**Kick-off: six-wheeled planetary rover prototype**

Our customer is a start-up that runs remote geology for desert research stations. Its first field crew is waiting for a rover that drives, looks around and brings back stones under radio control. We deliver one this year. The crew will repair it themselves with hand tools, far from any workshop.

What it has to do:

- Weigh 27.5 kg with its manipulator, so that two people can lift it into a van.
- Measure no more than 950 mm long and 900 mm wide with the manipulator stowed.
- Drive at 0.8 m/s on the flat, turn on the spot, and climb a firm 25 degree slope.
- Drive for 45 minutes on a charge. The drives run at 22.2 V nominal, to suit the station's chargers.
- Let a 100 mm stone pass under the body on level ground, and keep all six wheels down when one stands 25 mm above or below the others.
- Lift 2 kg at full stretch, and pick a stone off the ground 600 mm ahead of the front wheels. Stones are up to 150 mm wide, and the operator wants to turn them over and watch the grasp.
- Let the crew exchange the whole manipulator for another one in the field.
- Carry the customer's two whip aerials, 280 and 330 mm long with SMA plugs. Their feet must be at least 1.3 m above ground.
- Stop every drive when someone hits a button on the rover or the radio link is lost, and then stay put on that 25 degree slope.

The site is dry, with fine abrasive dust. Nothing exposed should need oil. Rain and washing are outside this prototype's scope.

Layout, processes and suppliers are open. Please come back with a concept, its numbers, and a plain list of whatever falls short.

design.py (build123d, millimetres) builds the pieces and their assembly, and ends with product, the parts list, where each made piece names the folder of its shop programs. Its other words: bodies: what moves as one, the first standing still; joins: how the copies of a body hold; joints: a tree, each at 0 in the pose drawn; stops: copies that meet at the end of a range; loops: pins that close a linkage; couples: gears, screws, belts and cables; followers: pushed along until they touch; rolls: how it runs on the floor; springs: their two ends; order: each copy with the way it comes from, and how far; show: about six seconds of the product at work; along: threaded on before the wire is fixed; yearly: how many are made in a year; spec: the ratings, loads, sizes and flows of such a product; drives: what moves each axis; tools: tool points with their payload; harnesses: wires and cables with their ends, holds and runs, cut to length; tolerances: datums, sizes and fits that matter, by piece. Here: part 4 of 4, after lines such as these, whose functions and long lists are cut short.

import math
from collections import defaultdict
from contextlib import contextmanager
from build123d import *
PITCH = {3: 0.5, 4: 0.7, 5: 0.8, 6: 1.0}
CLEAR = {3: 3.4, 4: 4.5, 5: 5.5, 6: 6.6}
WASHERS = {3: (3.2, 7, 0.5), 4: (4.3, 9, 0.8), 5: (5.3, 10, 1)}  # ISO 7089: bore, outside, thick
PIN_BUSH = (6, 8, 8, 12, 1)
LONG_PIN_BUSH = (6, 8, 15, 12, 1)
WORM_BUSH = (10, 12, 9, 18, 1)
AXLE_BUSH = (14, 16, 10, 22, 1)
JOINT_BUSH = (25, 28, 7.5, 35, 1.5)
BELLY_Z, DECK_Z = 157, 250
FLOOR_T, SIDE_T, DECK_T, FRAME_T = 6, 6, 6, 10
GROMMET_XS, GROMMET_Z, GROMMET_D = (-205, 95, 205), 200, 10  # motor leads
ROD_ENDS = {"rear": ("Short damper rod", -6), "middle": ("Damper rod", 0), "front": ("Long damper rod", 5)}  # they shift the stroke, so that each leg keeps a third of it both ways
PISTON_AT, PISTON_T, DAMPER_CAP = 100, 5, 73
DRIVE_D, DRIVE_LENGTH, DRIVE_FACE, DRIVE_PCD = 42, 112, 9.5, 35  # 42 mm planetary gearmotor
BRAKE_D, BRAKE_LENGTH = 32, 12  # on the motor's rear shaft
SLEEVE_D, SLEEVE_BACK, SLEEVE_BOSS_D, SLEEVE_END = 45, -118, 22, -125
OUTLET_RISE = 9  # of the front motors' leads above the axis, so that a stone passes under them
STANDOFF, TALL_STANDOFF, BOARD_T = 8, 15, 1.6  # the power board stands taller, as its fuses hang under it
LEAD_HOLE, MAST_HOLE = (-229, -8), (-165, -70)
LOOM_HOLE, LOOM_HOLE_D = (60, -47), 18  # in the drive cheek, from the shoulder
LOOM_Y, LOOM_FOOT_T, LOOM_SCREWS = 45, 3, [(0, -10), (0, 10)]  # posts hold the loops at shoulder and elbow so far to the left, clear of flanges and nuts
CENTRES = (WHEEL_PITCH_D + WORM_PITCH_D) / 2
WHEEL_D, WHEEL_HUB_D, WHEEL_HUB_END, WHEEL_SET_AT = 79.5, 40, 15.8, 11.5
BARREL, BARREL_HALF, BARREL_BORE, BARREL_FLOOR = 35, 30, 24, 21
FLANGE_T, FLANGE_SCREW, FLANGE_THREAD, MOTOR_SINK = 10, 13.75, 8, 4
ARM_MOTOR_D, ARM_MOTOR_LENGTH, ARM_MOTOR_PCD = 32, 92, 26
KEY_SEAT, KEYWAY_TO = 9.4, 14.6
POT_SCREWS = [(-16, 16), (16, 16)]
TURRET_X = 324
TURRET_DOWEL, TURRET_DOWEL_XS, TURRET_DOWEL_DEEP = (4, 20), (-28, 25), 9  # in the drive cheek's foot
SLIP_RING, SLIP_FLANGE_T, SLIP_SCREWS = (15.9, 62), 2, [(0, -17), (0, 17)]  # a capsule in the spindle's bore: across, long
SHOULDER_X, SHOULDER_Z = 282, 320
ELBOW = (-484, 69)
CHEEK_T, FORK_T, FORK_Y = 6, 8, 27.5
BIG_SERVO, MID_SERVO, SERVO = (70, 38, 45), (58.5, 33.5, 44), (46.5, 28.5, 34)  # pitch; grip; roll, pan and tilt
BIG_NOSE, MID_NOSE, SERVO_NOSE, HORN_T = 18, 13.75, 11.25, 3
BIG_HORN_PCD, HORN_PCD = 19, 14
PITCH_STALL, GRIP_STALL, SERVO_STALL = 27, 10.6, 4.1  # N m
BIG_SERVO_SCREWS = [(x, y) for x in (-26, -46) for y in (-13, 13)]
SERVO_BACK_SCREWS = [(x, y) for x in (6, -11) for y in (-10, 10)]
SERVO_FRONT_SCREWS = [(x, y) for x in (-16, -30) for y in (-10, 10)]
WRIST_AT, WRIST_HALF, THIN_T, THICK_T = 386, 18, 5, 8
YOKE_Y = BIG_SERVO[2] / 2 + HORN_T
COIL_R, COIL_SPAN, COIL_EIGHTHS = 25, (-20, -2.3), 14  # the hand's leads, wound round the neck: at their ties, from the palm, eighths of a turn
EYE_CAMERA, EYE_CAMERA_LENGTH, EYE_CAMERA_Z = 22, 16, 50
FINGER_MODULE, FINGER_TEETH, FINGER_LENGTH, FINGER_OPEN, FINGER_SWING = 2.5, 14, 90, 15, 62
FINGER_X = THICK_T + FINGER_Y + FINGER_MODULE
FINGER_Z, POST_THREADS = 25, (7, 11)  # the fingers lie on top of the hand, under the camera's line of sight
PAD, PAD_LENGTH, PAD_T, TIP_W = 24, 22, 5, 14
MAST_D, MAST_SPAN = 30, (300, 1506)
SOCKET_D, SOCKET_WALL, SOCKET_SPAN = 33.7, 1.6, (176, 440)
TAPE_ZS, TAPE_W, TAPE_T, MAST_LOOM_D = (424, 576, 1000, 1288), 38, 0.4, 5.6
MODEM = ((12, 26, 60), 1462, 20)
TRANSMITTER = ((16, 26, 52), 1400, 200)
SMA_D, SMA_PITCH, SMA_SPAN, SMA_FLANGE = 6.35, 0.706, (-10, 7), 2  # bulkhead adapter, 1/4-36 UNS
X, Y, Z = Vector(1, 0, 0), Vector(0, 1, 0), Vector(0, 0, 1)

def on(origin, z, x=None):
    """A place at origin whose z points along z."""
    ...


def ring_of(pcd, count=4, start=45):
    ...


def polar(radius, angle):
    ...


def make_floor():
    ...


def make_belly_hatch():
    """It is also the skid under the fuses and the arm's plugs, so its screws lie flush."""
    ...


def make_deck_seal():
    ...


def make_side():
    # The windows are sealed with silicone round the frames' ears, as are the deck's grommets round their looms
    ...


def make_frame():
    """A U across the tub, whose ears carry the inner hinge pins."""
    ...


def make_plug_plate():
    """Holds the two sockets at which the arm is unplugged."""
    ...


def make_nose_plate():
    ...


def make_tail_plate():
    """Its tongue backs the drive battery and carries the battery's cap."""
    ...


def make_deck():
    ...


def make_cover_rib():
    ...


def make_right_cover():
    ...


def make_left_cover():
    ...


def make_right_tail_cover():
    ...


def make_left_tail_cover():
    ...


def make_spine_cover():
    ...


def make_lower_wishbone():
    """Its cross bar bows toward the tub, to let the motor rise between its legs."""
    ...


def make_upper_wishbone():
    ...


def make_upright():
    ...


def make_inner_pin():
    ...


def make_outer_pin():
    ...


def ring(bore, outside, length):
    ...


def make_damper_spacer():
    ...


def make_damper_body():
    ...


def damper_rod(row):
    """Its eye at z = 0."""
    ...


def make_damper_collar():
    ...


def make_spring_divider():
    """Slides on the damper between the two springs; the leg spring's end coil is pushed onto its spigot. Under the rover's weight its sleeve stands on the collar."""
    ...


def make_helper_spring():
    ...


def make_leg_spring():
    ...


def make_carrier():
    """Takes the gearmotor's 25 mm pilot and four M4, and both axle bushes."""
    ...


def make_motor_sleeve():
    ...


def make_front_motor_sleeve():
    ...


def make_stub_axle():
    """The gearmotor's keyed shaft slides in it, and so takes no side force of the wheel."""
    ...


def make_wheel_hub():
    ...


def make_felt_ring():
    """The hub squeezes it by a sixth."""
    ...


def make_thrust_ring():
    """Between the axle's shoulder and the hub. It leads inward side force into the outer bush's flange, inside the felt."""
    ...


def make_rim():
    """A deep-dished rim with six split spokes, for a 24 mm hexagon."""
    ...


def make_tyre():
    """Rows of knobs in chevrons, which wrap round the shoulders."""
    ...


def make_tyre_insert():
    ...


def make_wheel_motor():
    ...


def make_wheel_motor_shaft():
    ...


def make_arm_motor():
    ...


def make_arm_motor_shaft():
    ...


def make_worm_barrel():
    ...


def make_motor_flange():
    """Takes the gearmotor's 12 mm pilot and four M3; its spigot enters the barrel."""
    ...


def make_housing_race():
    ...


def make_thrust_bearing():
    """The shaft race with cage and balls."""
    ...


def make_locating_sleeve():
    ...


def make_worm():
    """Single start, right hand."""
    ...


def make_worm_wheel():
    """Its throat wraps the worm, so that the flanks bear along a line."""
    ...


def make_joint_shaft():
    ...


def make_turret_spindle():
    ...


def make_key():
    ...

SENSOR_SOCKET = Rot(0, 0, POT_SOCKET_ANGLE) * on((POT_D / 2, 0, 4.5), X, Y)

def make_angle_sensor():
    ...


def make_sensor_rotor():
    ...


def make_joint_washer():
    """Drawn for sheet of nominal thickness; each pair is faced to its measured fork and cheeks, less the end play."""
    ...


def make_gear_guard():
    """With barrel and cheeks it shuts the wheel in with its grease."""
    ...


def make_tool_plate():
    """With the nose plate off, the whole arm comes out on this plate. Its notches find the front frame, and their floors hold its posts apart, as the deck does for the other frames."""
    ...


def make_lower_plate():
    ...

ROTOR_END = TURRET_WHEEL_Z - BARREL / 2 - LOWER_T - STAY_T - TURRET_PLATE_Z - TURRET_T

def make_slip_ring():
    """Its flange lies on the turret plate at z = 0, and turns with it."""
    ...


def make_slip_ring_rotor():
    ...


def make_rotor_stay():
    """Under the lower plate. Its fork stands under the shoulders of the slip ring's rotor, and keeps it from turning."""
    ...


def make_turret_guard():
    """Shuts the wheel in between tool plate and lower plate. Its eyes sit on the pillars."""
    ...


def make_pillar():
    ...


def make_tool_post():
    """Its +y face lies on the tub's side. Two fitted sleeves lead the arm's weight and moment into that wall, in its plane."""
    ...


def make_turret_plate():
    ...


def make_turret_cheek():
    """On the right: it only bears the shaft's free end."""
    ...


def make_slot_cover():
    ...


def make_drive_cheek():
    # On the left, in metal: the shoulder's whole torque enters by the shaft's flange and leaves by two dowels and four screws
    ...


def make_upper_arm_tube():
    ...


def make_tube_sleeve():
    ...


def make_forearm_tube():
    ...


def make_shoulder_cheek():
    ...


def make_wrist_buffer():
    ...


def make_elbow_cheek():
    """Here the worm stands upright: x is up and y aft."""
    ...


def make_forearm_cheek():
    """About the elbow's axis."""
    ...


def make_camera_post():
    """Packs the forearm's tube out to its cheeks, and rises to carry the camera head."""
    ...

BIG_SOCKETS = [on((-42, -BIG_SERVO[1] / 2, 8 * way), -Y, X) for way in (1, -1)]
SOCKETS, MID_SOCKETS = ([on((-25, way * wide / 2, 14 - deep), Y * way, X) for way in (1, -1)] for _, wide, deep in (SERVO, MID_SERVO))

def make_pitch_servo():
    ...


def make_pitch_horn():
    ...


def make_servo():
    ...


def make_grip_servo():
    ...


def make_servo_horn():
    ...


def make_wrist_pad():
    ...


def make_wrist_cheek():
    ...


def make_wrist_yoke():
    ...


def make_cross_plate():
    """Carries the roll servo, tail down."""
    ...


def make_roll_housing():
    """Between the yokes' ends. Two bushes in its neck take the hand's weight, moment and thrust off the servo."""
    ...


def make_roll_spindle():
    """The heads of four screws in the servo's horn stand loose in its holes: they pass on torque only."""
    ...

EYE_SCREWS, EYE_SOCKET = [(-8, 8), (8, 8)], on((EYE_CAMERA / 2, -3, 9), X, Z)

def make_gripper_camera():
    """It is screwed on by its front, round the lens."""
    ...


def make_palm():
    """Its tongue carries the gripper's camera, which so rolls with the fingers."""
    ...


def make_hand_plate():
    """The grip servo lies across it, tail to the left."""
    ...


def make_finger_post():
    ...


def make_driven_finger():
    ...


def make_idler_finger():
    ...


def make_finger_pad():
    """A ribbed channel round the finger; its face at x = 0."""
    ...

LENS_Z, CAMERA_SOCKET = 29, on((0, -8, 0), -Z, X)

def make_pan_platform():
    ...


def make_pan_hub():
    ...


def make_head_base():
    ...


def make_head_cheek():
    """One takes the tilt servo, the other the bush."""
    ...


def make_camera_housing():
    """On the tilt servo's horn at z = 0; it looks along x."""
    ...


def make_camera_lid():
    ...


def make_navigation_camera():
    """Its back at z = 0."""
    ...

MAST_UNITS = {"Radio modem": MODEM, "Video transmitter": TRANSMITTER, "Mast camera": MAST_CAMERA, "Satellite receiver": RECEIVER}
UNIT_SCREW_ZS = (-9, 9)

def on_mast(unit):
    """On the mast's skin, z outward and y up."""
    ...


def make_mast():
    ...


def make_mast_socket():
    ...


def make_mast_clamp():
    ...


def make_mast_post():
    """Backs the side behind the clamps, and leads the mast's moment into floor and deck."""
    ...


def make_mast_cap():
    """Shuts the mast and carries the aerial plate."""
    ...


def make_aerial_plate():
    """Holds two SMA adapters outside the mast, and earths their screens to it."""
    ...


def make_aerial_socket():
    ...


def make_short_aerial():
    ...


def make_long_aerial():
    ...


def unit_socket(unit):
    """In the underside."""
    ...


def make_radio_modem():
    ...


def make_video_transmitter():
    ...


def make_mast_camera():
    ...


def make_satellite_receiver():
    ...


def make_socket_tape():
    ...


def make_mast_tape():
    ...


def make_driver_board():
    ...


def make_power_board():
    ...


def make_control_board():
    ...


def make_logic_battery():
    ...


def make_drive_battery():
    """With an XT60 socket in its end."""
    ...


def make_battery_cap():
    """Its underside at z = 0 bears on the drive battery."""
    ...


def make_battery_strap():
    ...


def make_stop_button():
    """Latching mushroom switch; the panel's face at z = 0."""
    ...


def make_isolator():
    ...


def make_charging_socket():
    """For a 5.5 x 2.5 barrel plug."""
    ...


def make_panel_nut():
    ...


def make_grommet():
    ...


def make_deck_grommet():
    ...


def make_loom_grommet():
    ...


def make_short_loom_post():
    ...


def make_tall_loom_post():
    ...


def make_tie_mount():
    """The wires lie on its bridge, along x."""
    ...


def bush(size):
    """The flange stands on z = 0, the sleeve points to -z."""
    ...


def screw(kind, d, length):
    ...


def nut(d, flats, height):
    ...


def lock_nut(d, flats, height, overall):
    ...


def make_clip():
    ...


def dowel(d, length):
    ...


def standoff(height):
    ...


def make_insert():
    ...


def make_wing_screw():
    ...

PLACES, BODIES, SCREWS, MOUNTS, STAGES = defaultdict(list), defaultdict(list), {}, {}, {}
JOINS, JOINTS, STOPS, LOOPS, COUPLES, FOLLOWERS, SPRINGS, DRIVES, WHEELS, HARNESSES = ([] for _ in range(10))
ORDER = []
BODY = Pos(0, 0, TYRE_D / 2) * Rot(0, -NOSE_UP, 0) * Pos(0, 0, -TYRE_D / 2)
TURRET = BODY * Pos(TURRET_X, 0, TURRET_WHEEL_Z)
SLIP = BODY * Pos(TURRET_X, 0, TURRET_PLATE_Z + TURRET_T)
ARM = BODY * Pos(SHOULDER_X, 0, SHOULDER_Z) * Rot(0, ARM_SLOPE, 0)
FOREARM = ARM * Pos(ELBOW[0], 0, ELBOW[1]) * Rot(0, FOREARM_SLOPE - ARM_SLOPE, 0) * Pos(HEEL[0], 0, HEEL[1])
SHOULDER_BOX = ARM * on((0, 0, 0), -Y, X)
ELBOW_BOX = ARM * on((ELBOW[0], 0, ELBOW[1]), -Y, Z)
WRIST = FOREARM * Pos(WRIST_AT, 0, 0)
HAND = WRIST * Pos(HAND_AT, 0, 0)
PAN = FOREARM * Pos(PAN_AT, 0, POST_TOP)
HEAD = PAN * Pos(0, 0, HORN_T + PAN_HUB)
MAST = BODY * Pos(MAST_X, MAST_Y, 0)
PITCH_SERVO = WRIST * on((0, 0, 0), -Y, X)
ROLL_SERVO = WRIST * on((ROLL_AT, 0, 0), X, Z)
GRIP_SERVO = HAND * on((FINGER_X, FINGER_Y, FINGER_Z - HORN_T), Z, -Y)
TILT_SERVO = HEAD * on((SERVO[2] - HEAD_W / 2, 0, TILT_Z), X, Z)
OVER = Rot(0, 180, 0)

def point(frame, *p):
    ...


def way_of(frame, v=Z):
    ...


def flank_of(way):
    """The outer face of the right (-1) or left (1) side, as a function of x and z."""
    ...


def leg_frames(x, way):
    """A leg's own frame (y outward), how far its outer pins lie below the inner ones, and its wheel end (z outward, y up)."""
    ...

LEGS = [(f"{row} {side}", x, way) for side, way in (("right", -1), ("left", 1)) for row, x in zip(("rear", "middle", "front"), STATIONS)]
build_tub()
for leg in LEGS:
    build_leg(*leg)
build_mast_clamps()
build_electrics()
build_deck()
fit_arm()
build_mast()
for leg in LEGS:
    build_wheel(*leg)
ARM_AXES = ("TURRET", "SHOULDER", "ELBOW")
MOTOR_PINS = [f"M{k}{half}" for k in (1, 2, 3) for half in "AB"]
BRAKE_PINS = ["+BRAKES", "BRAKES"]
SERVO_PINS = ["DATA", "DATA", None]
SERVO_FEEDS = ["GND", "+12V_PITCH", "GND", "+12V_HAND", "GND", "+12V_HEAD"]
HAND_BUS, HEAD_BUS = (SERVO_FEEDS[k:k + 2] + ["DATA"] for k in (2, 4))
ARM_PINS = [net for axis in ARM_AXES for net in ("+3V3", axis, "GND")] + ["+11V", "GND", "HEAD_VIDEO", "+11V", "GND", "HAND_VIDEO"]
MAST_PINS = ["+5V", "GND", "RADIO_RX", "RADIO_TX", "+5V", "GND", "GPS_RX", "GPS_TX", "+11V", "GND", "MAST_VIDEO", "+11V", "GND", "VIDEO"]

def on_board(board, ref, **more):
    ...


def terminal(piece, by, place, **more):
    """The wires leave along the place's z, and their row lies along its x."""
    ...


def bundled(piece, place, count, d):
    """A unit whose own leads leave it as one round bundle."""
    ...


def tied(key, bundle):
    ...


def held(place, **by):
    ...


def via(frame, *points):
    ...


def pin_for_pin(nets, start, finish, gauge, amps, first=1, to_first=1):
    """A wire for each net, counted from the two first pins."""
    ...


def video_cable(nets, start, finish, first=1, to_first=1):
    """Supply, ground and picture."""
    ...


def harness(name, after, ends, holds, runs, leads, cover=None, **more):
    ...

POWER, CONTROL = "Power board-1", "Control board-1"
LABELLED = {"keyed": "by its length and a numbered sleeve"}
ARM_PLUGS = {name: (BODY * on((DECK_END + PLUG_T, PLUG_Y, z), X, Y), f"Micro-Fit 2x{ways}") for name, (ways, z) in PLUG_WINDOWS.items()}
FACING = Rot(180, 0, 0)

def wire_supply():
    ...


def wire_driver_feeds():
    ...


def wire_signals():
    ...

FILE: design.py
def wire_wheel(k, tag, x, way):
    """k counts the wheels from 0, the right ones first."""
    row, frame = k % 3, leg_frames(x, way)[2]
    wall, side = GROMMET_XS[row], lambda *points: via(BODY, *((u, way * y, z) for u, y, z in points))
    ahead, socket_y, rise = math.copysign(1, wall - x), 64 + 21 * way, OUTLET_RISE * tag.startswith("front")
    ends = {"motor": bundled(f"Wheel motor-{k + 1}", frame * Pos(0, rise, DRIVE_FACE - DRIVE_LENGTH - BRAKE_LENGTH) * OVER, 4, 4), "driver": on_board(f"Driver board-{2 + way}", 3 + row, fitted_in_place=True, **LABELLED)}
    holds = {"sleeve": held(frame * Pos(0, rise, SLEEVE_END + SIDE_T / 2), by=f"Grommet-{k + 7}"), "wall": held(flank_of(way)(wall, GROMMET_Z) * Pos(0, 0, -SIDE_T / 2), by=f"Grommet-{k + 1}")}
    loop = via(frame, (-way * ahead * 25, rise, SLEEVE_END - 22), (-way * ahead * 65, 10 + rise, SLEEVE_END - 3)) + side((wall, 146, 172))
    runs = [{"via": ["sleeve", (195, 225, 247)[row], *loop, "wall"], "cover": "braid"}]
    if row == 0:
        holds["tie"] = tied(f"side {k // 3 + 1}", 4.4)
        runs.append(["wall", 100 if way > 0 else 95, *side((-188, 84, 196) if way > 0 else (-192, 74, 203)), "tie", 258 if way > 0 else 268, *side((-55, 73, 206), (40, 73, 222), (74, socket_y, 212)), "driver"])
    else:
        runs.append(["wall", (90, 105)[row - 1] - 10 * (way > 0), *side(((99, 72, 214), (182, 80, 210))[row - 1]), "driver"])
    leads = pin_for_pin(MOTOR_PINS[2 * row:2 * row + 2], "motor", "driver", 18, 3.3) + pin_for_pin(BRAKE_PINS, "motor", "driver", 26, 0.12, 3, 3)
    harness(f"{tag.capitalize()} motor lead", "boards", ends, holds, [{"via": ["motor", 7.5, "sleeve"]}] + runs, leads, "ties")


def wire_arm_feed():
    ends = {name: terminal("Plug plate-1", kind, place * FACING) for name, (place, kind) in ARM_PLUGS.items()} | {"rails": on_board(POWER, 9), "servos": on_board(CONTROL, 5), "sensors": on_board(CONTROL, 6)}
    runs = [["rails", 175, *via(BODY, (-140, -46, 206), (-100, 10, 200), (-74, 48, 194)), "rear"], ["servos", 140, *via(BODY, (-116, 14, 206), (-76, 52, 196)), "rear"], ["sensors", 90, *via(BODY, (-90, 57, 202)), "rear", 96, "middle"],
            ["middle", 168, *via(BODY, (120, 32, 180)), "front"], ["front", 64, *via(BODY, (226, 50, 188)), "power"], ["front", 52, *via(BODY, (228, 51, 179)), "signal"]]
    leads = pin_for_pin(SERVO_FEEDS, "rails", "power", 22, 1.9, to_first=7) + pin_for_pin(SERVO_PINS[:2], "servos", "power", 26, 0.01, to_first=13)
    leads += pin_for_pin(ARM_PINS[:9], "sensors", "signal", 28, 0.01)
    cables = [video_cable(ARM_PINS[pin - 1:pin + 2], "sensors", "signal", pin, pin) for pin in (10, 13)]
    for k in range(3):
        ends[f"motor{k}"] = on_board("Driver board-2", 3 + k, **LABELLED)
        runs.append([f"motor{k}", 160 - 30 * k, *via(BODY, (94 + 29 * k, 24, 210), (180, 34, 190)), "front"])
        leads += pin_for_pin(MOTOR_PINS[2 * k:2 * k + 2], f"motor{k}", "power", 20, 2.2, to_first=2 * k + 1)
    harness("Arm feed", "boards", ends, {"rear": tied("arm feed rear", 7.4), "middle": tied("arm feed", 7.4), "front": tied("arm plugs", 9.4)}, runs, leads, "ties", cables=cables)


# The slip ring's ways: the first of each group. Ways 1 to 10 are those of 5 A.
WAYS, MOTOR_WAY, FEED_WAY, DATA_WAY, SENSOR_WAY, VIDEO_WAY = 24, 1, 5, 11, 13, 19


def worm_drive_ends(k, box, motor):
    # A sensor's lead is plugged in before the cheek covers its socket, and is crimped into the loom later
    axis, sensor = ARM_AXES[k].lower(), f"Angle sensor-{k + 1}"
    return {f"{axis}_motor": terminal(motor, "solder", box * on((-BARREL_HALF - FLANGE_T - ARM_MOTOR_LENGTH, -CENTRES, 0), -X, Y), pitch=6),
            f"{axis}_sensor": terminal(sensor, "JST GH 3", PLACES["Angle sensor"][k] * SENSOR_SOCKET, after=sensor)}


def wire_arm_base():
    """From the arm's two plugs to the turret's drive and the slip ring's rotor. Nothing here moves."""
    ends = {name: terminal("Plug plate-1", kind, place, mates=f"Arm feed.{name}", after=after, fitted_in_place=True) for (name, (place, kind)), after in zip(ARM_PLUGS.items(), ("@arm", "Wing screw-4"))}
    ends |= worm_drive_ends(0, TURRET, "Arm motor-1") | {"rotor": bundled("Slip ring rotor-1", SLIP * Pos(0, 0, ROTOR_END) * OVER, WAYS, 7)}
    leads = pin_for_pin(MOTOR_PINS[:2], "power", "turret_motor", 20, 2.2) + pin_for_pin(ARM_PINS[:3], "signal", "turret_sensor", 28, 0.01)
    leads += pin_for_pin(MOTOR_PINS[2:], "power", "rotor", 20, 2.2, 3, MOTOR_WAY) + pin_for_pin(SERVO_FEEDS, "power", "rotor", 22, 1.9, 7, FEED_WAY)
    leads += pin_for_pin(SERVO_PINS[:2], "power", "rotor", 26, 0.01, 13, DATA_WAY) + pin_for_pin(ARM_PINS[3:9], "signal", "rotor", 28, 0.01, 4, SENSOR_WAY)
    cables = [video_cable(ARM_PINS[9 + k:12 + k], "signal", "rotor", 10 + k, VIDEO_WAY + k) for k in (0, 3)]
    holds = {"spindle": {**tied("spindle", 8.4), "after": "Wing screw-4"}, "motor": held(TURRET * on((-100, ARM_MOTOR_D / 2 + 1.6 - CENTRES, 0), X), tie="Arm motor-1")}
    runs = [
        ["power", 110, *via(BODY, (296, 66, 202), (320, 76, 187), (326, 64, 172)), "spindle"],
        ["signal", 93, *via(BODY, (292, 64, 184), (314, 73, 175), (325, 62, 171)), "spindle"],
        ["power", 130, *via(BODY, (275, 45, 205), (270, 5, 209), (255, -24, 211)), "motor", 70, *via(BODY, (190, -27, 211), (180, -37, 211)), "turret_motor"],
        ["signal", 90, *via(BODY, (298, 61, 195), (319, 57, 197), (TURRET_X, 44, 197)), "turret_sensor"],
        ["spindle", 60, *via(BODY, (TURRET_X + 1, 16, 165)), "rotor"],
    ]
    harness("Arm base", "arm", ends, holds, runs, leads, cables=cables)


def wire_arm():
    """From the slip ring along the arm's left side. It crosses shoulder and elbow in free loops, which bend in their planes and do not twist."""
    ends = {"ring": bundled("Slip ring-1", SLIP * Pos(0, 0, SLIP_FLANGE_T), WAYS, 7)} | worm_drive_ends(1, SHOULDER_BOX, "Shoulder motor-1") | worm_drive_ends(2, ELBOW_BOX, "Arm motor-2")
    leads = []
    for k, axis in enumerate(("shoulder", "elbow")):
        leads += pin_for_pin(MOTOR_PINS[2 * k + 2:2 * k + 4], "ring", f"{axis}_motor", 20, 2.2, MOTOR_WAY + 2 * k) + pin_for_pin(ARM_PINS[3 * k + 3:3 * k + 6], "ring", f"{axis}_sensor", 28, 0.01, SENSOR_WAY + 3 * k)
    for name, piece, place in (("pitch", "Pitch servo-1", PITCH_SERVO * BIG_SOCKETS[0]), ("pitch_out", "Pitch servo-1", PITCH_SERVO * BIG_SOCKETS[1]),
                               ("roll", "Servo-1", ROLL_SERVO * SOCKETS[0]), ("roll_out", "Servo-1", ROLL_SERVO * SOCKETS[1]), ("grip", "Grip servo-1", GRIP_SERVO * MID_SOCKETS[1]),
                               ("pan", "Servo-2", PAN * SOCKETS[0]), ("pan_out", "Servo-2", PAN * SOCKETS[1]), ("tilt", "Servo-3", TILT_SERVO * SOCKETS[0])):
        ends[name] = terminal(piece, "JST EH 3", place, fitted_in_place=True, keyed="both sockets of a servo are the same bus")
    ends["head_camera"] = terminal("Navigation camera-1", "JST GH 3", PLACES["Navigation camera"][0] * CAMERA_SOCKET)
    ends["hand_camera"] = terminal("Gripper camera-1", "JST GH 3", PLACES["Gripper camera"][0] * EYE_SOCKET, fitted_in_place=True)
    for k, servo in enumerate(("pitch", "roll", "pan")):
        leads += pin_for_pin(SERVO_FEEDS[2 * k:2 * k + 2], "ring", servo, 22, 1.9, FEED_WAY + 2 * k)
    for start, first, finish in (("ring", DATA_WAY, "pitch"), ("pitch_out", 3, "roll"), ("ring", DATA_WAY + 1, "pan")):
        leads += pin_for_pin(["DATA"], start, finish, 26, 0.01, first, 3)
    leads += pin_for_pin(HEAD_BUS, "pan_out", "tilt", 24, 0.9) + pin_for_pin(HAND_BUS, "roll_out", "grip", 24, 1.25)
    cables = [video_cable(ARM_PINS[9 + k:12 + k], "ring", camera, VIDEO_WAY + k) for k, camera in ((0, "head_camera"), (3, "hand_camera"))]
    bundles = {"turret": 9, "shoulder sensor": 2, "shoulder": 4, "arm front": 9, "arm rear": 8.1, "elbow": 4, "heel": 7, "tube rear": 5.8, "tube front": 5.8, "forearm": 4.2, "wrist": 5, "neck": 4.5, "post": 4, "yoke": 4}
    holds = {key: tied(key, d) for key, d in bundles.items()} | {"can": held(ARM * Pos(ELBOW[0] + CENTRES, 0, 10) * Pos(*polar(ARM_MOTOR_D / 2 + 1, 145)), by="tape", on="Arm motor-2")}
    holds["hand"] = held(HAND * Pos(COIL_SPAN[1], COIL_R + 1, 0), tie="Palm-1")
    shoulder, elbow, y = BODY * Pos(SHOULDER_X, 0, SHOULDER_Z), ARM * Pos(ELBOW[0], 0, ELBOW[1]), LOOM_Y + 4
    # The hand's leads lie round the neck like a clock's spring, which opens and closes as the hand rolls.
    rear, front = COIL_SPAN
    coil = [(rear + (front - rear) * k / COIL_EIGHTHS, *polar(COIL_R + 3, 90 + 45 * k)) for k in range(1, COIL_EIGHTHS)]
    trunk = [
        ["ring", 122, *via(shoulder, (47, 9, -51), (LOOM_HOLE[0], FORK_Y + FORK_T / 2, LOOM_HOLE[1]), (48, y + 3, -52), (28, y + 2, -48)), "turret"],
        ["turret", 275, *via(shoulder, (-12, y + 4, 10), (-56, y + 4, 33), (-105, y + 4, 28), (-164, y + 4, 7)), "arm front", 63, "arm rear"],
        ["arm rear", 268, *via(elbow, (154, y + 4, -66), (105, y + 4, -65), (57, y + 4, -57), (12, y + 4, -18)), "heel"],
        ["heel", 185, *via(FOREARM, (44, y, 0), (80, 48, 13), (125, 42, 9)), "tube rear", 80.5, "tube front"],
        ["wrist", 74, *via(WRIST, (57, 35, 8), (67, 28, 21)), "neck", 318, *via(HAND * Pos(0, 0, -3), *coil), "hand"],
    ]
    branches = [
        ["shoulder_sensor", 50, "shoulder sensor", 112, *via(ARM, (-100, -4, 36), (-120, 18, 37), (-140, 29, 22)), "shoulder"],
        ["shoulder_motor", 110, *via(ARM, (-141, 9, -46), (-134, 23, -36), (-130, 28, -12), (-140, 29, 10)), "shoulder"],
        ["shoulder", 125, *via(ARM, (-205, 32, 13), (-242, 42, 12), (-250, 47, -2)), "arm front"],
        ["elbow_motor", 120, *via(ARM, (-438, 11, -74), (-442, 22, -56), (-448, 29, -12)), "elbow", 150, *via(ARM, (-380, 30, 4), (-330, 34, 5)), "arm rear"],
        ["elbow_sensor", 100, *via(ARM, (-503, -13, 28), (-497, -9, 14), (-478, 0, 18), (-458, 9, 24)), "can", 70, *via(ARM, (-456, 17, -8), (-457, 26, -8), (-447, 29, 2)), "elbow"],
        ["tube front", 120, *via(WRIST, (-100, 17, -20), (-62, -2, -38)), "pitch"],
        ["tube front", 102, *via(WRIST, (-92, 33, 8), (-68, 34, 10)), "forearm"],
        ["pitch_out", 85, *via(WRIST, (-47, 16, -34), (-58, 36, -16)), "forearm"],
        ["forearm", 81, *via(WRIST, (0, 44, 0)), "wrist"],
        ["wrist", 168, *via(WRIST, (52, 35, 10), (53, 20, 24), (51, -20, 24), (48, -36, 8), (45, -38, -17)), "roll"],
        ["roll_out", 70, *via(WRIST, (38, 32, -25), (20, 37, -12)), "wrist"],
        ["hand", 66, *via(HAND, (-4, 33, 15), (-12, 43, 6), (-6, 43, -6)), "grip"],
        ["hand", 57, *via(HAND, (-5, 28, 34)), "hand_camera"],
        ["heel", 130, *via(PAN, (0, 46, -70), (-22, 36, -26)), "pan"],
        ["heel", 130, *via(PAN, (-20, 28, -72)), "post"],
        ["pan_out", 80, *via(PAN, (-27, -28, -32), (-38, -12, -50)), "post"],
        ["post", 215, *via(PAN, (-62, 0, -10), (-112, 0, 2), (-84, 0, 26)), "yoke"],
        ["yoke", 80, *via(HEAD, (-60, -20, 52), (-44, -32, 52)), "tilt"],
        ["yoke", 160, *via(HEAD, (-60, 20, 62), (-25, 55, 78), (8, 56, 83)), "head_camera"],
    ]
    harness("Arm", "arm", ends, holds, [{"via": run, "cover": "grey braid"} for run in trunk] + branches, leads, cables=cables)


def wire_mast():
    ends, leads, cables, first = {"board": on_board(CONTROL, 7)}, [], [], 1
    for name, piece, count in (("modem", "Radio modem", 4), ("receiver", "Satellite receiver", 4), ("camera", "Mast camera", 3), ("transmitter", "Video transmitter", 3)):
        ends[name] = terminal(f"{piece}-1", f"JST GH {count}", MAST * on_mast(MAST_UNITS[piece]) * unit_socket(MAST_UNITS[piece]), after=STAGES["mast"], **LABELLED)
        nets = MAST_PINS[first - 1:first - 1 + count]
        if "VIDEO" in nets[-1]:
            cables.append(video_cable(nets, "board", name, first))
        else:
            leads += pin_for_pin(nets, "board", name, 26, 0.4, first=first)
        first += count
    holds = {f"tape{k}": held(MAST * Pos(-((MAST_D if k else SOCKET_D) + MAST_LOOM_D) / 2, 0, z), by=f"Mast tape-{k}" if k else "Socket tape-1") for k, z in enumerate(TAPE_ZS)}
    runs = [
        ["board", 300, *via(BODY, (-146, -50, 214), (*MAST_HOLE, DECK_Z), (-176, -115, 325)), "tape0", 153, "tape1", 425, *via(MAST, (-24, 0, 850)), "tape2"],
        ["tape2", 105, *via(MAST, (-33, 0, 1052)), "sag", 288, *via(MAST, (-64, 0, 1180), (-44, -4, 1262), (-26, -8, 1335)), "transmitter"],
        ["tape2", 292, *via(MAST, (-32, 2, 1100), (-28, 6, 1200)), "tape3"],
        ["tape2", 224, *via(MAST, (-32, -12, 1120)), "receiver"],
        ["tape3", 125, *via(MAST, (-12, -18, 1322), (8, -26, 1296), (18, -14, 1288)), "camera"],
        ["tape3", 153, *via(MAST, (-10, 18, 1345), (14, 18, 1392)), "modem"],
    ]
    holds["sag"] = held(MAST * on((-58, 0, 1090), (-1, 0, 2)))
    holds["split"] = held(MAST * on((-168, 0, 906), (1, 0, 3)))
    tips = {"video": ((-198, 0, 887), (3, 0, 2)), "earth": ((-168, -14, 869), (0, 1, 2)), "setup": ((-88, 0, 1383), (3, 0, -2))}
    ends |= {name: {"by": "open", "at": point(MAST, *at), "out": way_of(MAST * on(at, out))} for name, (at, out) in tips.items()}
    leads += [[MAST_PINS[pin - 1], f"board.{pin}", to, "AWG28 black silicone", 0.01] for pin, to in ((14, "video.1"), (13, "earth.1"), (4, "setup.1"), (2, "setup.2"))]
    spare = [
        ["sag", *via(MAST, (-62, 0, 1072), (-144, 0, 975)), "split"],
        ["split", *via(MAST, (-180, 0, 897)), "video"],
        ["split", *via(MAST, (-170, -3, 890)), "earth"],
        ["tape3", *via(MAST, (-21, 4, 1340), (-32, 4, 1346), (-46, 4, 1328), (-58, 4, 1306), (-71, 2, 1303), (-76, 0, 1320), (-71, 0, 1342), (-61, 0, 1356), (-66, 0, 1368)), "setup"],
    ]
    harness("Mast", "boards", ends, holds, runs + [{"via": run, "dressed": True} for run in spare], leads, "braid", cables=cables)
    outlets = (on((0, TRANSMITTER[0][2] / 2, 12), Y, X), on((MODEM[0][1] / 2, -22, 6), X, Y))
    for k, (piece, aerial, length) in enumerate((("Video transmitter", "Short aerial", 63), ("Radio modem", "Long aerial", 60))):
        ends = {"radio": terminal(f"{piece}-1", "lead", PLACES[piece][0] * outlets[k]), "aerial": terminal(f"Aerial socket-{k + 1}", "SMA", PLACES["Aerial socket"][k] * Pos(0, 0, SMA_SPAN[0]) * OVER, **LABELLED)}
        HARNESSES.append({"name": f"{aerial} feed", "ends": ends, "runs": [["radio", length, "aerial"]], "cables": [{"kind": "coax", "d": 1.8, "from": "radio", "to": "aerial"}]})


wire_supply()
wire_driver_feeds()
wire_signals()
for number, leg in enumerate(LEGS):
    wire_wheel(number, *leg)
wire_arm_feed()
wire_arm_base()
wire_arm()
wire_mast()


def copies(piece, shape):
    return [place * shape for place in PLACES[piece]]


if __name__ == "__main__":
    assembly = Compound(children=[
        *copies("Floor", make_floor()),  # Floor
        *copies("Insert", make_insert()),  # Insert
        *copies("Belly hatch", make_belly_hatch()),  # Belly hatch
        *copies("Frame", make_frame()),  # Frame
        *copies("Plug plate", make_plug_plate()),  # Plug plate
        *copies("Tail plate", make_tail_plate()),  # Tail plate
        *copies("Tool post", make_tool_post()),  # Tool post
        *copies("Side", make_side()),  # Side
        *copies("Grommet", make_grommet()),  # Grommet
        *copies("Lower wishbone", make_lower_wishbone()),  # Lower wishbone
        *copies("Long pin bush", bush(LONG_PIN_BUSH)),  # Long pin bush
        *copies("Pin bush", bush(PIN_BUSH)),  # Pin bush
        *copies("Inner pin", make_inner_pin()),  # Inner pin
        *copies("Clip", make_clip()),  # Clip
        *copies("Damper body", make_damper_body()),  # Damper body
        *copies("Short damper rod", damper_rod("rear")),  # Short damper rod
        *copies("Damper rod", damper_rod("middle")),  # Damper rod
        *copies("Long damper rod", damper_rod("front")),  # Long damper rod
        *copies("Damper collar", make_damper_collar()),  # Damper collar
        *copies("Spring divider", make_spring_divider()),  # Spring divider
        *copies("Helper spring", make_helper_spring()),  # Helper spring
        *copies("Leg spring", make_leg_spring()),  # Leg spring
        *copies("Damper spacer", make_damper_spacer()),  # Damper spacer
        *copies("Upper wishbone", make_upper_wishbone()),  # Upper wishbone
        *copies("Upright", make_upright()),  # Upright
        *copies("Motor sleeve", make_motor_sleeve()),  # Motor sleeve
        *copies("Front motor sleeve", make_front_motor_sleeve()),  # Front motor sleeve
        *copies("Wheel motor", make_wheel_motor()),  # Wheel motor
        *copies("Wheel motor shaft", make_wheel_motor_shaft()),  # Wheel motor shaft
        *copies("Stub axle", make_stub_axle()),  # Stub axle
        *copies("Carrier", make_carrier()),  # Carrier
        *copies("Axle bush", bush(AXLE_BUSH)),  # Axle bush
        *copies("Felt ring", make_felt_ring()),  # Felt ring
        *copies("Thrust ring", make_thrust_ring()),  # Thrust ring
        *copies("Wheel hub", make_wheel_hub()),  # Wheel hub
        *copies("Cross pin", dowel(3, 22)),  # Cross pin
        *copies("Outer pin", make_outer_pin()),  # Outer pin
        *copies("Mast post", make_mast_post()),  # Mast post
        *copies("Mast clamp", make_mast_clamp()),  # Mast clamp
        *copies("Standoff", standoff(STANDOFF)),  # Standoff
        *copies("Tall standoff", standoff(TALL_STANDOFF)),  # Tall standoff
        *copies("Driver board", make_driver_board()),  # Driver board
        *copies("Power board", make_power_board()),  # Power board
        *copies("Control board", make_control_board()),  # Control board
        *copies("Logic battery", make_logic_battery()),  # Logic battery
        *copies("Battery strap", make_battery_strap()),  # Battery strap
        *copies("Washer M3", ring(*WASHERS[3])),  # Washer M3
        *copies("Tie mount", make_tie_mount()),  # Tie mount
        *copies("Deck", make_deck()),  # Deck
        *copies("Deck seal", make_deck_seal()),  # Deck seal
        *copies("Cover rib", make_cover_rib()),  # Cover rib
        *copies("Stop button", make_stop_button()),  # Stop button
        *copies("Isolator", make_isolator()),  # Isolator
        *copies("Charging socket", make_charging_socket()),  # Charging socket
        *copies("Panel nut", make_panel_nut()),  # Panel nut
        *copies("Deck grommet", make_deck_grommet()),  # Deck grommet
        *copies("Drive battery", make_drive_battery()),  # Drive battery
        *copies("Battery cap", make_battery_cap()),  # Battery cap
        *copies("Right cover", make_right_cover()),  # Right cover
        *copies("Right tail cover", make_right_tail_cover()),  # Right tail cover
        *copies("Left cover", make_left_cover()),  # Left cover
        *copies("Left tail cover", make_left_tail_cover()),  # Left tail cover
        *copies("Spine cover", make_spine_cover()),  # Spine cover
        *copies("Tool plate", make_tool_plate()),  # Tool plate
        *copies("Joint bush", bush(JOINT_BUSH)),  # Joint bush
        *copies("Turret spindle", make_turret_spindle()),  # Turret spindle
        *copies("Turret plate", make_turret_plate()),  # Turret plate
        *copies("Thrust washer", ring(25.2, 40, 1.5)),  # Thrust washer
        *copies("Key", make_key()),  # Key
        *copies("Worm wheel", make_worm_wheel()),  # Worm wheel
        *copies("Motor flange", make_motor_flange()),  # Motor flange
        *copies("Worm bush", bush(WORM_BUSH)),  # Worm bush
        *copies("Arm motor", make_arm_motor()),  # Arm motor
        *copies("Arm motor shaft", make_arm_motor_shaft()),  # Arm motor shaft
        *copies("Worm", make_worm()),  # Worm
        *copies("Housing race", make_housing_race()),  # Housing race
        *copies("Thrust bearing", make_thrust_bearing()),  # Thrust bearing
        *copies("Worm barrel", make_worm_barrel()),  # Worm barrel

        *copies("Locating sleeve", make_locating_sleeve()),  # Locating sleeve
        *copies("Pillar", make_pillar()),  # Pillar
        *copies("Turret guard", make_turret_guard()),  # Turret guard
        *copies("Lower plate", make_lower_plate()),  # Lower plate
        *copies("Angle sensor", make_angle_sensor()),  # Angle sensor
        *copies("Sensor rotor", make_sensor_rotor()),  # Sensor rotor
        *copies("Slip ring", make_slip_ring()),  # Slip ring
        *copies("Slip ring rotor", make_slip_ring_rotor()),  # Slip ring rotor
        *copies("Rotor stay", make_rotor_stay()),  # Rotor stay
        *copies("Joint shaft", make_joint_shaft()),  # Joint shaft
        *copies("Turret cheek", make_turret_cheek()),  # Turret cheek
        *copies("Drive cheek", make_drive_cheek()),  # Drive cheek
        *copies("Slot cover", make_slot_cover()),  # Slot cover
        *copies("Wrist buffer", make_wrist_buffer()),  # Wrist buffer
        *copies("Dowel", dowel(*TURRET_DOWEL)),  # Dowel
        *copies("Joint washer", make_joint_washer()),  # Joint washer
        *copies("Shoulder cheek", make_shoulder_cheek()),  # Shoulder cheek
        *copies("Shoulder motor", make_arm_motor()),  # Shoulder motor
        *copies("Shoulder motor shaft", make_arm_motor_shaft()),  # Shoulder motor shaft
        *copies("Gear guard", make_gear_guard()),  # Gear guard
        *copies("Upper arm tube", make_upper_arm_tube()),  # Upper arm tube
        *copies("Forearm cheek", make_forearm_cheek()),  # Forearm cheek
        *copies("Elbow cheek", make_elbow_cheek()),  # Elbow cheek
        *copies("Tube sleeve", make_tube_sleeve()),  # Tube sleeve
        *copies("Washer M5", ring(*WASHERS[5])),  # Washer M5
        *copies("Lock nut M5", lock_nut(5, 8, 4.7, 6.2)),  # Lock nut M5
        *copies("Camera post", make_camera_post()),  # Camera post
        *copies("Forearm tube", make_forearm_tube()),  # Forearm tube
        *copies("Washer M4", ring(*WASHERS[4])),  # Washer M4
        *copies("Lock nut M4", lock_nut(4, 7, 3.2, 5)),  # Lock nut M4
        *copies("Wrist pad", make_wrist_pad()),  # Wrist pad
        *copies("Cross plate", make_cross_plate()),  # Cross plate
        *copies("Servo", make_servo()),  # Servo
        *copies("Servo horn", make_servo_horn()),  # Servo horn
        *copies("Roll spindle", make_roll_spindle()),  # Roll spindle
        *copies("Roll housing", make_roll_housing()),  # Roll housing
        *copies("Gripper camera", make_gripper_camera()),  # Gripper camera
        *copies("Palm", make_palm()),  # Palm
        *copies("Hand plate", make_hand_plate()),  # Hand plate
        *copies("Grip servo", make_grip_servo()),  # Grip servo
        *copies("Grip servo horn", make_servo_horn()),  # Grip servo horn
        *copies("Finger post", make_finger_post()),  # Finger post
        *copies("Driven finger", make_driven_finger()),  # Driven finger
        *copies("Idler finger", make_idler_finger()),  # Idler finger
        *copies("Finger washer", ring(3.2, 9, 0.8)),  # Finger washer
        *copies("Finger pad", make_finger_pad()),  # Finger pad
        *copies("Pitch servo", make_pitch_servo()),  # Pitch servo
        *copies("Pitch horn", make_pitch_horn()),  # Pitch horn
        *copies("Wrist yoke", make_wrist_yoke()),  # Wrist yoke
        *copies("Wrist cheek", make_wrist_cheek()),  # Wrist cheek
        *copies("Pan platform", make_pan_platform()),  # Pan platform
        *copies("Pan hub", make_pan_hub()),  # Pan hub
        *copies("Head base", make_head_base()),  # Head base
        *copies("Head cheek", make_head_cheek()),  # Head cheek
        *copies("Camera housing", make_camera_housing()),  # Camera housing
        *copies("Navigation camera", make_navigation_camera()),  # Navigation camera
        *copies("Camera lid", make_camera_lid()),  # Camera lid
        *copies("Loom grommet", make_loom_grommet()),  # Loom grommet
        *copies("Short loom post", make_short_loom_post()),  # Short loom post
        *copies("Tall loom post", make_tall_loom_post()),  # Tall loom post
        *copies("Wing screw", make_wing_screw()),  # Wing screw
        *copies("Nose plate", make_nose_plate()),  # Nose plate
        *copies("Mast socket", make_mast_socket()),  # Mast socket
        *copies("Mast", make_mast()),  # Mast
        *copies("Mast cap", make_mast_cap()),  # Mast cap
        *copies("Lock nut M3", lock_nut(3, 5.5, 2.4, 4)),  # Lock nut M3
        *copies("Aerial plate", make_aerial_plate()),  # Aerial plate
        *copies("Aerial socket", make_aerial_socket()),  # Aerial socket
        *copies("Aerial nut", nut(SMA_D, 8, 2)),  # Aerial nut
        *copies("Short aerial", make_short_aerial()),  # Short aerial
        *copies("Long aerial", make_long_aerial()),  # Long aerial
        *copies("Radio modem", make_radio_modem()),  # Radio modem
        *copies("Video transmitter", make_video_transmitter()),  # Video transmitter
        *copies("Mast camera", make_mast_camera()),  # Mast camera
        *copies("Satellite receiver", make_satellite_receiver()),  # Satellite receiver
        *copies("Socket tape", make_socket_tape()),  # Socket tape
        *copies("Mast tape", make_mast_tape()),  # Mast tape
        *copies("Tyre", make_tyre()),  # Tyre
        *copies("Rim", make_rim()),  # Rim
        *copies("Tyre insert", make_tyre_insert()),  # Tyre insert
        *copies("Wheel washer", ring(CLEAR[6], 22, 2)),  # Wheel washer
        *copies("Button screw M3x6", screw("Button", 3, 6)),  # Button screw M3x6
        *copies("Button screw M3x8", screw("Button", 3, 8)),  # Button screw M3x8
        *copies("Button screw M3x10", screw("Button", 3, 10)),  # Button screw M3x10
        *copies("Button screw M3x12", screw("Button", 3, 12)),  # Button screw M3x12
        *copies("Button screw M3x14", screw("Button", 3, 14)),  # Button screw M3x14
        *copies("Button screw M3x30", screw("Button", 3, 30)),  # Button screw M3x30
        *copies("Button screw M3x35", screw("Button", 3, 35)),  # Button screw M3x35
        *copies("Button screw M4x14", screw("Button", 4, 14)),  # Button screw M4x14
        *copies("Button screw M4x16", screw("Button", 4, 16)),  # Button screw M4x16
        *copies("Button screw M4x18", screw("Button", 4, 18)),  # Button screw M4x18
        *copies("Button screw M4x30", screw("Button", 4, 30)),  # Button screw M4x30
        *copies("Button screw M4x35", screw("Button", 4, 35)),  # Button screw M4x35
        *copies("Button screw M5x14", screw("Button", 5, 14)),  # Button screw M5x14
        *copies("Button screw M5x40", screw("Button", 5, 40)),  # Button screw M5x40
        *copies("Cap screw M3x6", screw("Cap", 3, 6)),  # Cap screw M3x6
        *copies("Cap screw M3x12", screw("Cap", 3, 12)),  # Cap screw M3x12
        *copies("Cap screw M3x16", screw("Cap", 3, 16)),  # Cap screw M3x16
        *copies("Cap screw M4x25", screw("Cap", 4, 25)),  # Cap screw M4x25
        *copies("Cap screw M4x65", screw("Cap", 4, 65)),  # Cap screw M4x65
        *copies("Cap screw M4x80", screw("Cap", 4, 80)),  # Cap screw M4x80
        *copies("Cap screw M5x60", screw("Cap", 5, 60)),  # Cap screw M5x60
        *copies("Cap screw M6x10", screw("Cap", 6, 10)),  # Cap screw M6x10
        *copies("Countersunk screw M3x8", screw("Countersunk", 3, 8)),  # Countersunk screw M3x8
        *copies("Countersunk screw M3x12", screw("Countersunk", 3, 12)),  # Countersunk screw M3x12
        *copies("Countersunk screw M3x16", screw("Countersunk", 3, 16)),  # Countersunk screw M3x16
        *copies("Countersunk screw M4x12", screw("Countersunk", 4, 12)),  # Countersunk screw M4x12
        *copies("Set screw M4x5", screw("Set", 4, 5)),  # Set screw M4x5
        *copies("Tapping screw 2.9x9.5", screw("Tapping", 2.9, 9.5)),  # Tapping screw 2.9x9.5
    ])


# ---------------------------------------------------------------- product


def made(material, finish, *names):
    return {name: {"folder": name.lower().replace(" ", "_"), "material": material, "finish": finish} for name in names}


def bought(name, finish, material, grams, *threads):
    return {"bought": name, "finish": finish, "material": material, "grams": grams, **({"threads": sum(threads, [])} if threads else {})}


def thread(d, start, end, points=((0, 0),), male=False, pitch=None):
    return [{"male": male, "d": d, "pitch": pitch or PITCH[d], "from": [x, y, start], "to": [x, y, end]} for x, y in points]


STANDARDS = {"Cap": "ISO4762 M", "Button": "ISO7380 M", "Countersunk": "ISO10642 M", "Set": "ISO4026 M", "Tapping": "TAPPING "}
WHEEL = "model-truck wheel 200 x 110, tyre glued on its rim over a foam insert, 24 mm hexagon"
DAMPER = "oil damper for 1/5 scale models, 170 mm, with rod ends of three lengths, preload collar, helper spring 1.5 N/mm of free length 28, divider and slotted seat"
THRUST = "thrust ball bearing F10-18M, 10 x 18 x 5.5"
WHEEL_MOTOR = "brushed DC gear motor 42 mm, 24 V 60 W, 61:1, 5.2 N m at 95 rpm, keyed shaft, with spring-applied holding brake 0.1 N m, 24 V 3 W, leads from the brake's back, on two of the six 9 mm off the axis"
ARM_MOTOR = "brushed DC gear motor 32 mm, 24 V 40 W, 51:1, 2.1 N m at 125 rpm, keyed shaft"
SHOULDER_MOTOR = "brushed DC gear motor 32 mm, 24 V 40 W, 86:1, 3.5 N m at 74 rpm, keyed shaft"
SENSOR = "hollow-shaft potentiometer 10 k, 25 mm keyed bore, 340 degrees"
SMALL_SERVO = f"serial bus servo 12 V, metal gears 350:1, {SERVO_STALL} N m stall at 2.3 A"
MEDIUM_SERVO = f"serial bus servo 12 V, metal gears 270:1, {GRIP_STALL} N m stall at 4.4 A"
LARGE_SERVO = f"serial bus servo 12 V, steel gears 700:1, two horns, {PITCH_STALL} N m stall at 4.4 A"
CAPSULE = "capsule slip ring 16 x 62 with leads, gold contacts, 10 ways of 5 A and 14 of 2 A"
BUSH_FINISH = "#4a4c50 plastic"

product = {
    "name": "Six-wheeled planetary rover prototype",
    "yearly": 1,
    "pieces": {
        **made("PC", "clear", "Floor", "Frame", "Tail plate", "Nose plate", "Side", "Deck", "Cover rib", "Battery strap", "Plug plate", "Lower wishbone", "Upper wishbone", "Upright", "Mast clamp", "Mast post", "Turret cheek", "Shoulder cheek", "Elbow cheek",
               "Forearm cheek", "Slot cover", "Gear guard", "Camera post", "Wrist pad", "Wrist cheek", "Wrist yoke", "Cross plate", "Head base", "Head cheek"),
        **made("PC", "white plastic", "Right cover", "Left cover", "Right tail cover", "Left tail cover", "Spine cover"),
        **made("acetal (POM)", "black plastic", "Pan platform"),
        **made("acetal (POM)", "white plastic", "Damper spacer", "Joint washer", "Palm"),
        **made("aluminium 6061-T6", "aluminium", "Belly hatch", "Wheel hub", "Tool plate", "Lower plate", "Turret plate", "Drive cheek", "Pillar", "Tool post", "Worm barrel", "Motor flange",
               "Roll housing", "Hand plate", "Driven finger", "Idler finger", "Pan hub", "Mast", "Mast socket", "Mast cap", "Aerial plate"),
        **made("aluminium 6061-T6", "black anodised aluminium", "Carrier", "Motor sleeve", "Front motor sleeve"),
        **made("aluminium 6061-T6", "grey anodised aluminium", "Roll spindle"),
        **made("aluminium 6061-T6", "white paint", "Upper arm tube", "Forearm tube"),
        **made("stainless steel 303", "stainless steel", "Stub axle", "Thrust ring", "Joint shaft", "Turret spindle", "Finger post", "Locating sleeve", "Tube sleeve"),
        **made("stainless steel 420", "stainless steel", "Inner pin", "Outer pin"),
        **made("alloy steel 42CrMo4", "steel", "Worm"),
        **made("spring steel", "zinc steel", "Leg spring"),
        **made("felt", "grey felt", "Felt ring"),
        **made("rubber", "#4b5230 rubber", "Finger pad"),
        **made("foam", "grey foam", "Deck seal"),
        **made("PA12", "white plastic", "Camera housing", "Camera lid", "Turret guard", "Rotor stay", "Short loom post", "Tall loom post"),
        **made("PA12", "#b5dc78 plastic", "Battery cap"),
        "Driver board": {"folder": "driver_board", "material": "FR4", "finish": "green plastic"},
        "Power board": {"folder": "power_board", "material": "FR4", "finish": "green plastic"},
        "Control board": {"folder": "control_board", "material": "FR4", "finish": "green plastic"},
        "Tyre": bought(WHEEL, "#2e2d30 rubber", "rubber", 400),
        "Rim": bought(WHEEL, "black plastic", "PA6", 190),
        "Tyre insert": bought(WHEEL, "grey foam", "foam", 45),
        "Damper body": bought(DAMPER, "aluminium", "aluminium", 36, thread(14, 22, DAMPER_CAP, male=True, pitch=1)),
        **{name: bought(DAMPER, "steel", "steel", 22) for name, _ in ROD_ENDS.values()},
        "Damper collar": bought(DAMPER, "aluminium", "aluminium", 3, thread(14, 0, 5, pitch=1)),
        "Spring divider": bought(DAMPER, "aluminium", "aluminium", 4),
        "Helper spring": bought(DAMPER, "zinc steel", "spring steel", 4),
        "Worm wheel": bought("throated worm wheel, module 1.5, 50 teeth, for a 20 mm single-start worm, bore 25 H7 with keyway", "bronze", "phosphor bronze", 530,
                             [{"male": False, "d": 4, "pitch": PITCH[4], "from": [WHEEL_HUB_D / 2, 0, WHEEL_SET_AT], "to": [KEYWAY_TO, 0, WHEEL_SET_AT]}]),
        "Housing race": bought(THRUST, "steel", "steel", 2),
        "Thrust bearing": bought(THRUST, "steel", "steel", 3.5),
        "Wheel motor": bought(WHEEL_MOTOR, "steel", "steel", 675, thread(4, 0, -8, ring_of(DRIVE_PCD, start=0))),
        "Wheel motor shaft": bought(WHEEL_MOTOR, "steel", "steel", 15),
        "Arm motor": bought(ARM_MOTOR, "steel", "steel", 340, thread(3, 0, -8, ring_of(ARM_MOTOR_PCD, start=0))),
        "Arm motor shaft": bought(ARM_MOTOR, "steel", "steel", 8),
        "Shoulder motor": bought(SHOULDER_MOTOR, "steel", "steel", 340, thread(3, 0, -8, ring_of(ARM_MOTOR_PCD, start=0))),
        "Shoulder motor shaft": bought(SHOULDER_MOTOR, "steel", "steel", 8),
        "Angle sensor": bought(SENSOR, "grey plastic", "PA6", 20, thread(3, 0, 7, POT_SCREWS)),
        "Sensor rotor": bought(SENSOR, "grey plastic", "PA6", 4),
        "Slip ring": bought(CAPSULE, "black plastic", "PA6", 28),
        "Slip ring rotor": bought(CAPSULE, "black plastic", "PA6", 6),
        "Servo": bought(SMALL_SERVO, "aluminium", "aluminium", 94, thread(3, -SERVO[2], 7 - SERVO[2], SERVO_BACK_SCREWS), thread(3, 0, -7, SERVO_FRONT_SCREWS)),
        "Servo horn": bought(SMALL_SERVO, "aluminium", "aluminium", 6, thread(3, HORN_T, -3.9, ring_of(HORN_PCD))),
        "Grip servo": bought(MEDIUM_SERVO, "aluminium", "aluminium", 169, thread(3, -MID_SERVO[2], 7 - MID_SERVO[2], SERVO_BACK_SCREWS), thread(3, 0, -7, SERVO_FRONT_SCREWS)),
        "Grip servo horn": bought(MEDIUM_SERVO, "aluminium", "aluminium", 6, thread(3, HORN_T, -3.9, ring_of(HORN_PCD))),
        "Pitch servo": bought(LARGE_SERVO, "aluminium", "aluminium", 240, *(thread(3, w * BIG_SERVO[2] / 2, w * (BIG_SERVO[2] / 2 - 7), BIG_SERVO_SCREWS) for w in (-1, 1))),
        "Pitch horn": bought(LARGE_SERVO, "aluminium", "aluminium", 20, *(thread(3, w * YOKE_Y, w * (YOKE_Y - 6.9), ring_of(BIG_HORN_PCD)) for w in (-1, 1))),
        "Gripper camera": bought("cased video camera 22 mm, 12 V 1 W", "black plastic", "ABS", 18, thread(3, EYE_CAMERA_LENGTH, EYE_CAMERA_LENGTH - 6, EYE_SCREWS)),
        "Navigation camera": bought("zoom block camera, 12 V 2.5 W", "black plastic", "ABS", 95, thread(3, 0, 7, [(-10, 8), (10, 8)])),
        **{name: bought(text, finish, "aluminium", grams, thread(3, 0, 7, [(0, z) for z in UNIT_SCREW_ZS])) for name, text, finish, grams in (
            ("Radio modem", "radio modem 433 MHz, 5 V 2 W", "black paint", 45),
            ("Video transmitter", "video transmitter, 12 V 4 W", "aluminium", 45),
            ("Mast camera", "cased wide-angle video camera, 12 V 1 W", "#30343c paint", 35),
            ("Satellite receiver", "satellite receiver with compass, 5 V 0.3 W", "#d8cfd6 plastic", 20))},
        "Short aerial": bought("whip aerial 280 mm, SMA plug", "black rubber", "steel", 16, thread(SMA_D, 0, 6, pitch=SMA_PITCH)),
        "Long aerial": bought("whip aerial 330 mm, SMA plug", "black rubber", "steel", 18, thread(SMA_D, 0, 6, pitch=SMA_PITCH)),
        "Aerial socket": bought("SMA bulkhead adapter, jack to jack, 50 ohm, PTFE insulated", "brass", "brass", 4, thread(SMA_D, 0, SMA_SPAN[0], male=True, pitch=SMA_PITCH), thread(SMA_D, SMA_FLANGE, SMA_SPAN[1], male=True, pitch=SMA_PITCH)),
        "Aerial nut": bought("SMA panel nut 1/4-36", "brass", "brass", 0.4, thread(SMA_D, 0, 2, pitch=SMA_PITCH)),
        "Drive battery": bought("lithium-polymer battery 22.2 V 12 Ah with protection board and thermistor", "#e2602c plastic", "lithium polymer", 1480),
        "Logic battery": bought("lithium-polymer battery 11.1 V 16 Ah with protection board, thermistor and a charging lead fused at 5 A", "#3a3f4a plastic", "lithium polymer", 980),
        "Stop button": bought("latching mushroom stop switch 22 mm, 24 V 3 A, normally closed", "red plastic", "PA6", 35, thread(22, 0, -14, male=True, pitch=1)),
        "Isolator": bought("two-pole battery isolator switch 48 V 50 A, 22 mm bush", "black plastic", "PA6", 70, thread(22, 0, -14, male=True, pitch=1)),
        "Charging socket": bought("sealed panel socket for a 5.5 x 2.5 barrel plug, 24 V 5 A, 22 mm bush", "black plastic", "PA6", 10, thread(22, 0, -14, male=True, pitch=1)),
        "Panel nut": bought("panel nut M22 x 1", "black plastic", "PA6", 2, thread(22, 0, 4, pitch=1)),
        "Grommet": bought("rubber cord grip grommet for a 10 mm hole in 6 mm plate", "black rubber", "rubber", 1),
        "Deck grommet": bought("open rubber grommet for a 22.5 mm hole in 6 mm plate", "black rubber", "rubber", 2),
        "Loom grommet": bought("open rubber grommet for an 18 mm hole in 8 mm plate", "black rubber", "rubber", 2),
        "Wrist buffer": bought("rubber buffer 16 x 22 with M3 stud", "black rubber", "rubber", 5, thread(3, 0, -6, male=True)),
        "Tie mount": bought("self-adhesive cable tie mount 12.5 mm", "black plastic", "PA6", 0.4),
        **{name: bought("PVC adhesive tape 38 mm, three turns", "#c8a238 plastic", "PVC", 1.5) for name in ("Socket tape", "Mast tape")},
        **{name: bought(f"hexagon standoff M3 x {high}, male and female", "white plastic", "PA6", high / 25, thread(3, 0, -FLOOR_T, male=True), thread(3, high, high - 6)) for name, high in (("Standoff", STANDOFF), ("Tall standoff", TALL_STANDOFF))},
        "Wing screw": bought("wing screw M5 x 16 with plastic head", "black plastic", "steel", 6, thread(5, 0, -16, male=True)),
        "Pin bush": bought("flanged polymer plain bearing 6 x 8 x 8", BUSH_FINISH, "PA6", 0.4),
        "Long pin bush": bought("flanged polymer plain bearing 6 x 8 x 15", BUSH_FINISH, "PA6", 0.6),
        "Worm bush": bought("flanged polymer plain bearing 10 x 12 x 9", BUSH_FINISH, "PA6", 0.7),
        "Axle bush": bought("flanged polymer plain bearing 14 x 16 x 10", BUSH_FINISH, "PA6", 1),
        "Joint bush": bought("flanged polymer plain bearing 25 x 28 x 7.5", BUSH_FINISH, "PA6", 2),
        "Thrust washer": bought("polymer thrust washer 25 x 40 x 1.5", BUSH_FINISH, "PA6", 2),
        "Wheel washer": bought("extra large washer ISO 7094 M6", "stainless steel", "steel", 5),
        "Finger washer": bought("large washer ISO 7093 M3", "stainless steel", "steel", 0.4),
        "Key": bought("parallel key DIN 6885-3 B 8 x 5 x 28", "steel", "steel", 9),
        "Insert": {"bought": "INSERT M3x4"},
        "Clip": {"bought": "DIN6799 5"},
        "Dowel": {"bought": "ISO2338 {}x{}".format(*TURRET_DOWEL)},
        "Cross pin": {"bought": "ISO2338 3x22"},
        **{f"Lock nut M{d}": {"bought": f"ISO10511 M{d}"} for d in (3, 4, 5)},
        **{f"Washer M{d}": {"bought": f"ISO7089 M{d}"} for d in WASHERS},
        **{name: {"bought": f"{STANDARDS[kind]}{d}x{length}", "finish": "blackened steel" if d == 6 else "stainless steel"} for name, (kind, d, length) in SCREWS.items()},
    },
    "bodies": dict(BODIES),
    "joins": JOINS,
    "joints": JOINTS,
    "stops": STOPS,
    "loops": LOOPS,
    "couples": COUPLES,
    "followers": FOLLOWERS,
    "springs": SPRINGS,
    "drives": DRIVES,
    "rolls": {"along": [1, 0, 0], "wheels": WHEELS},
    "tools": [{"on": "Hand plate-1", "at": point(HAND, FINGER_X + FINGER_LENGTH - PAD_LENGTH, 0, FINGER_Z + THICK_T / 2), "payload_kg": 2}],
    "tolerances": {"together": [["Turret plate", "Drive cheek"]]},  # screwed together on the bench, reamed through for both dowels, and kept as a pair
    "harnesses": HARNESSES,
    "order": ORDER,
    "show": [
        {"move": {"roll": 400, "camera pan": 90}, "seconds": 1.5},
        {"move": {"shoulder": 80, "elbow": 70, "camera tilt": 20}, "seconds": 1.5},
        {"move": {"turret": -25, "shoulder": 140, "elbow": 95, "wrist pitch": -25, "grip": 40}, "seconds": 1.5},
        {"move": {"grip": -5}, "seconds": 0.5},
        {"move": {"turret": 20, "shoulder": 85, "elbow": 80, "wrist pitch": 20, "wrist roll": 90, "camera tilt": -10}, "seconds": 1.5},
    ],
    "spec": {"grams": 27500, "volts": 22.2, "run_hours": 0.75},
}
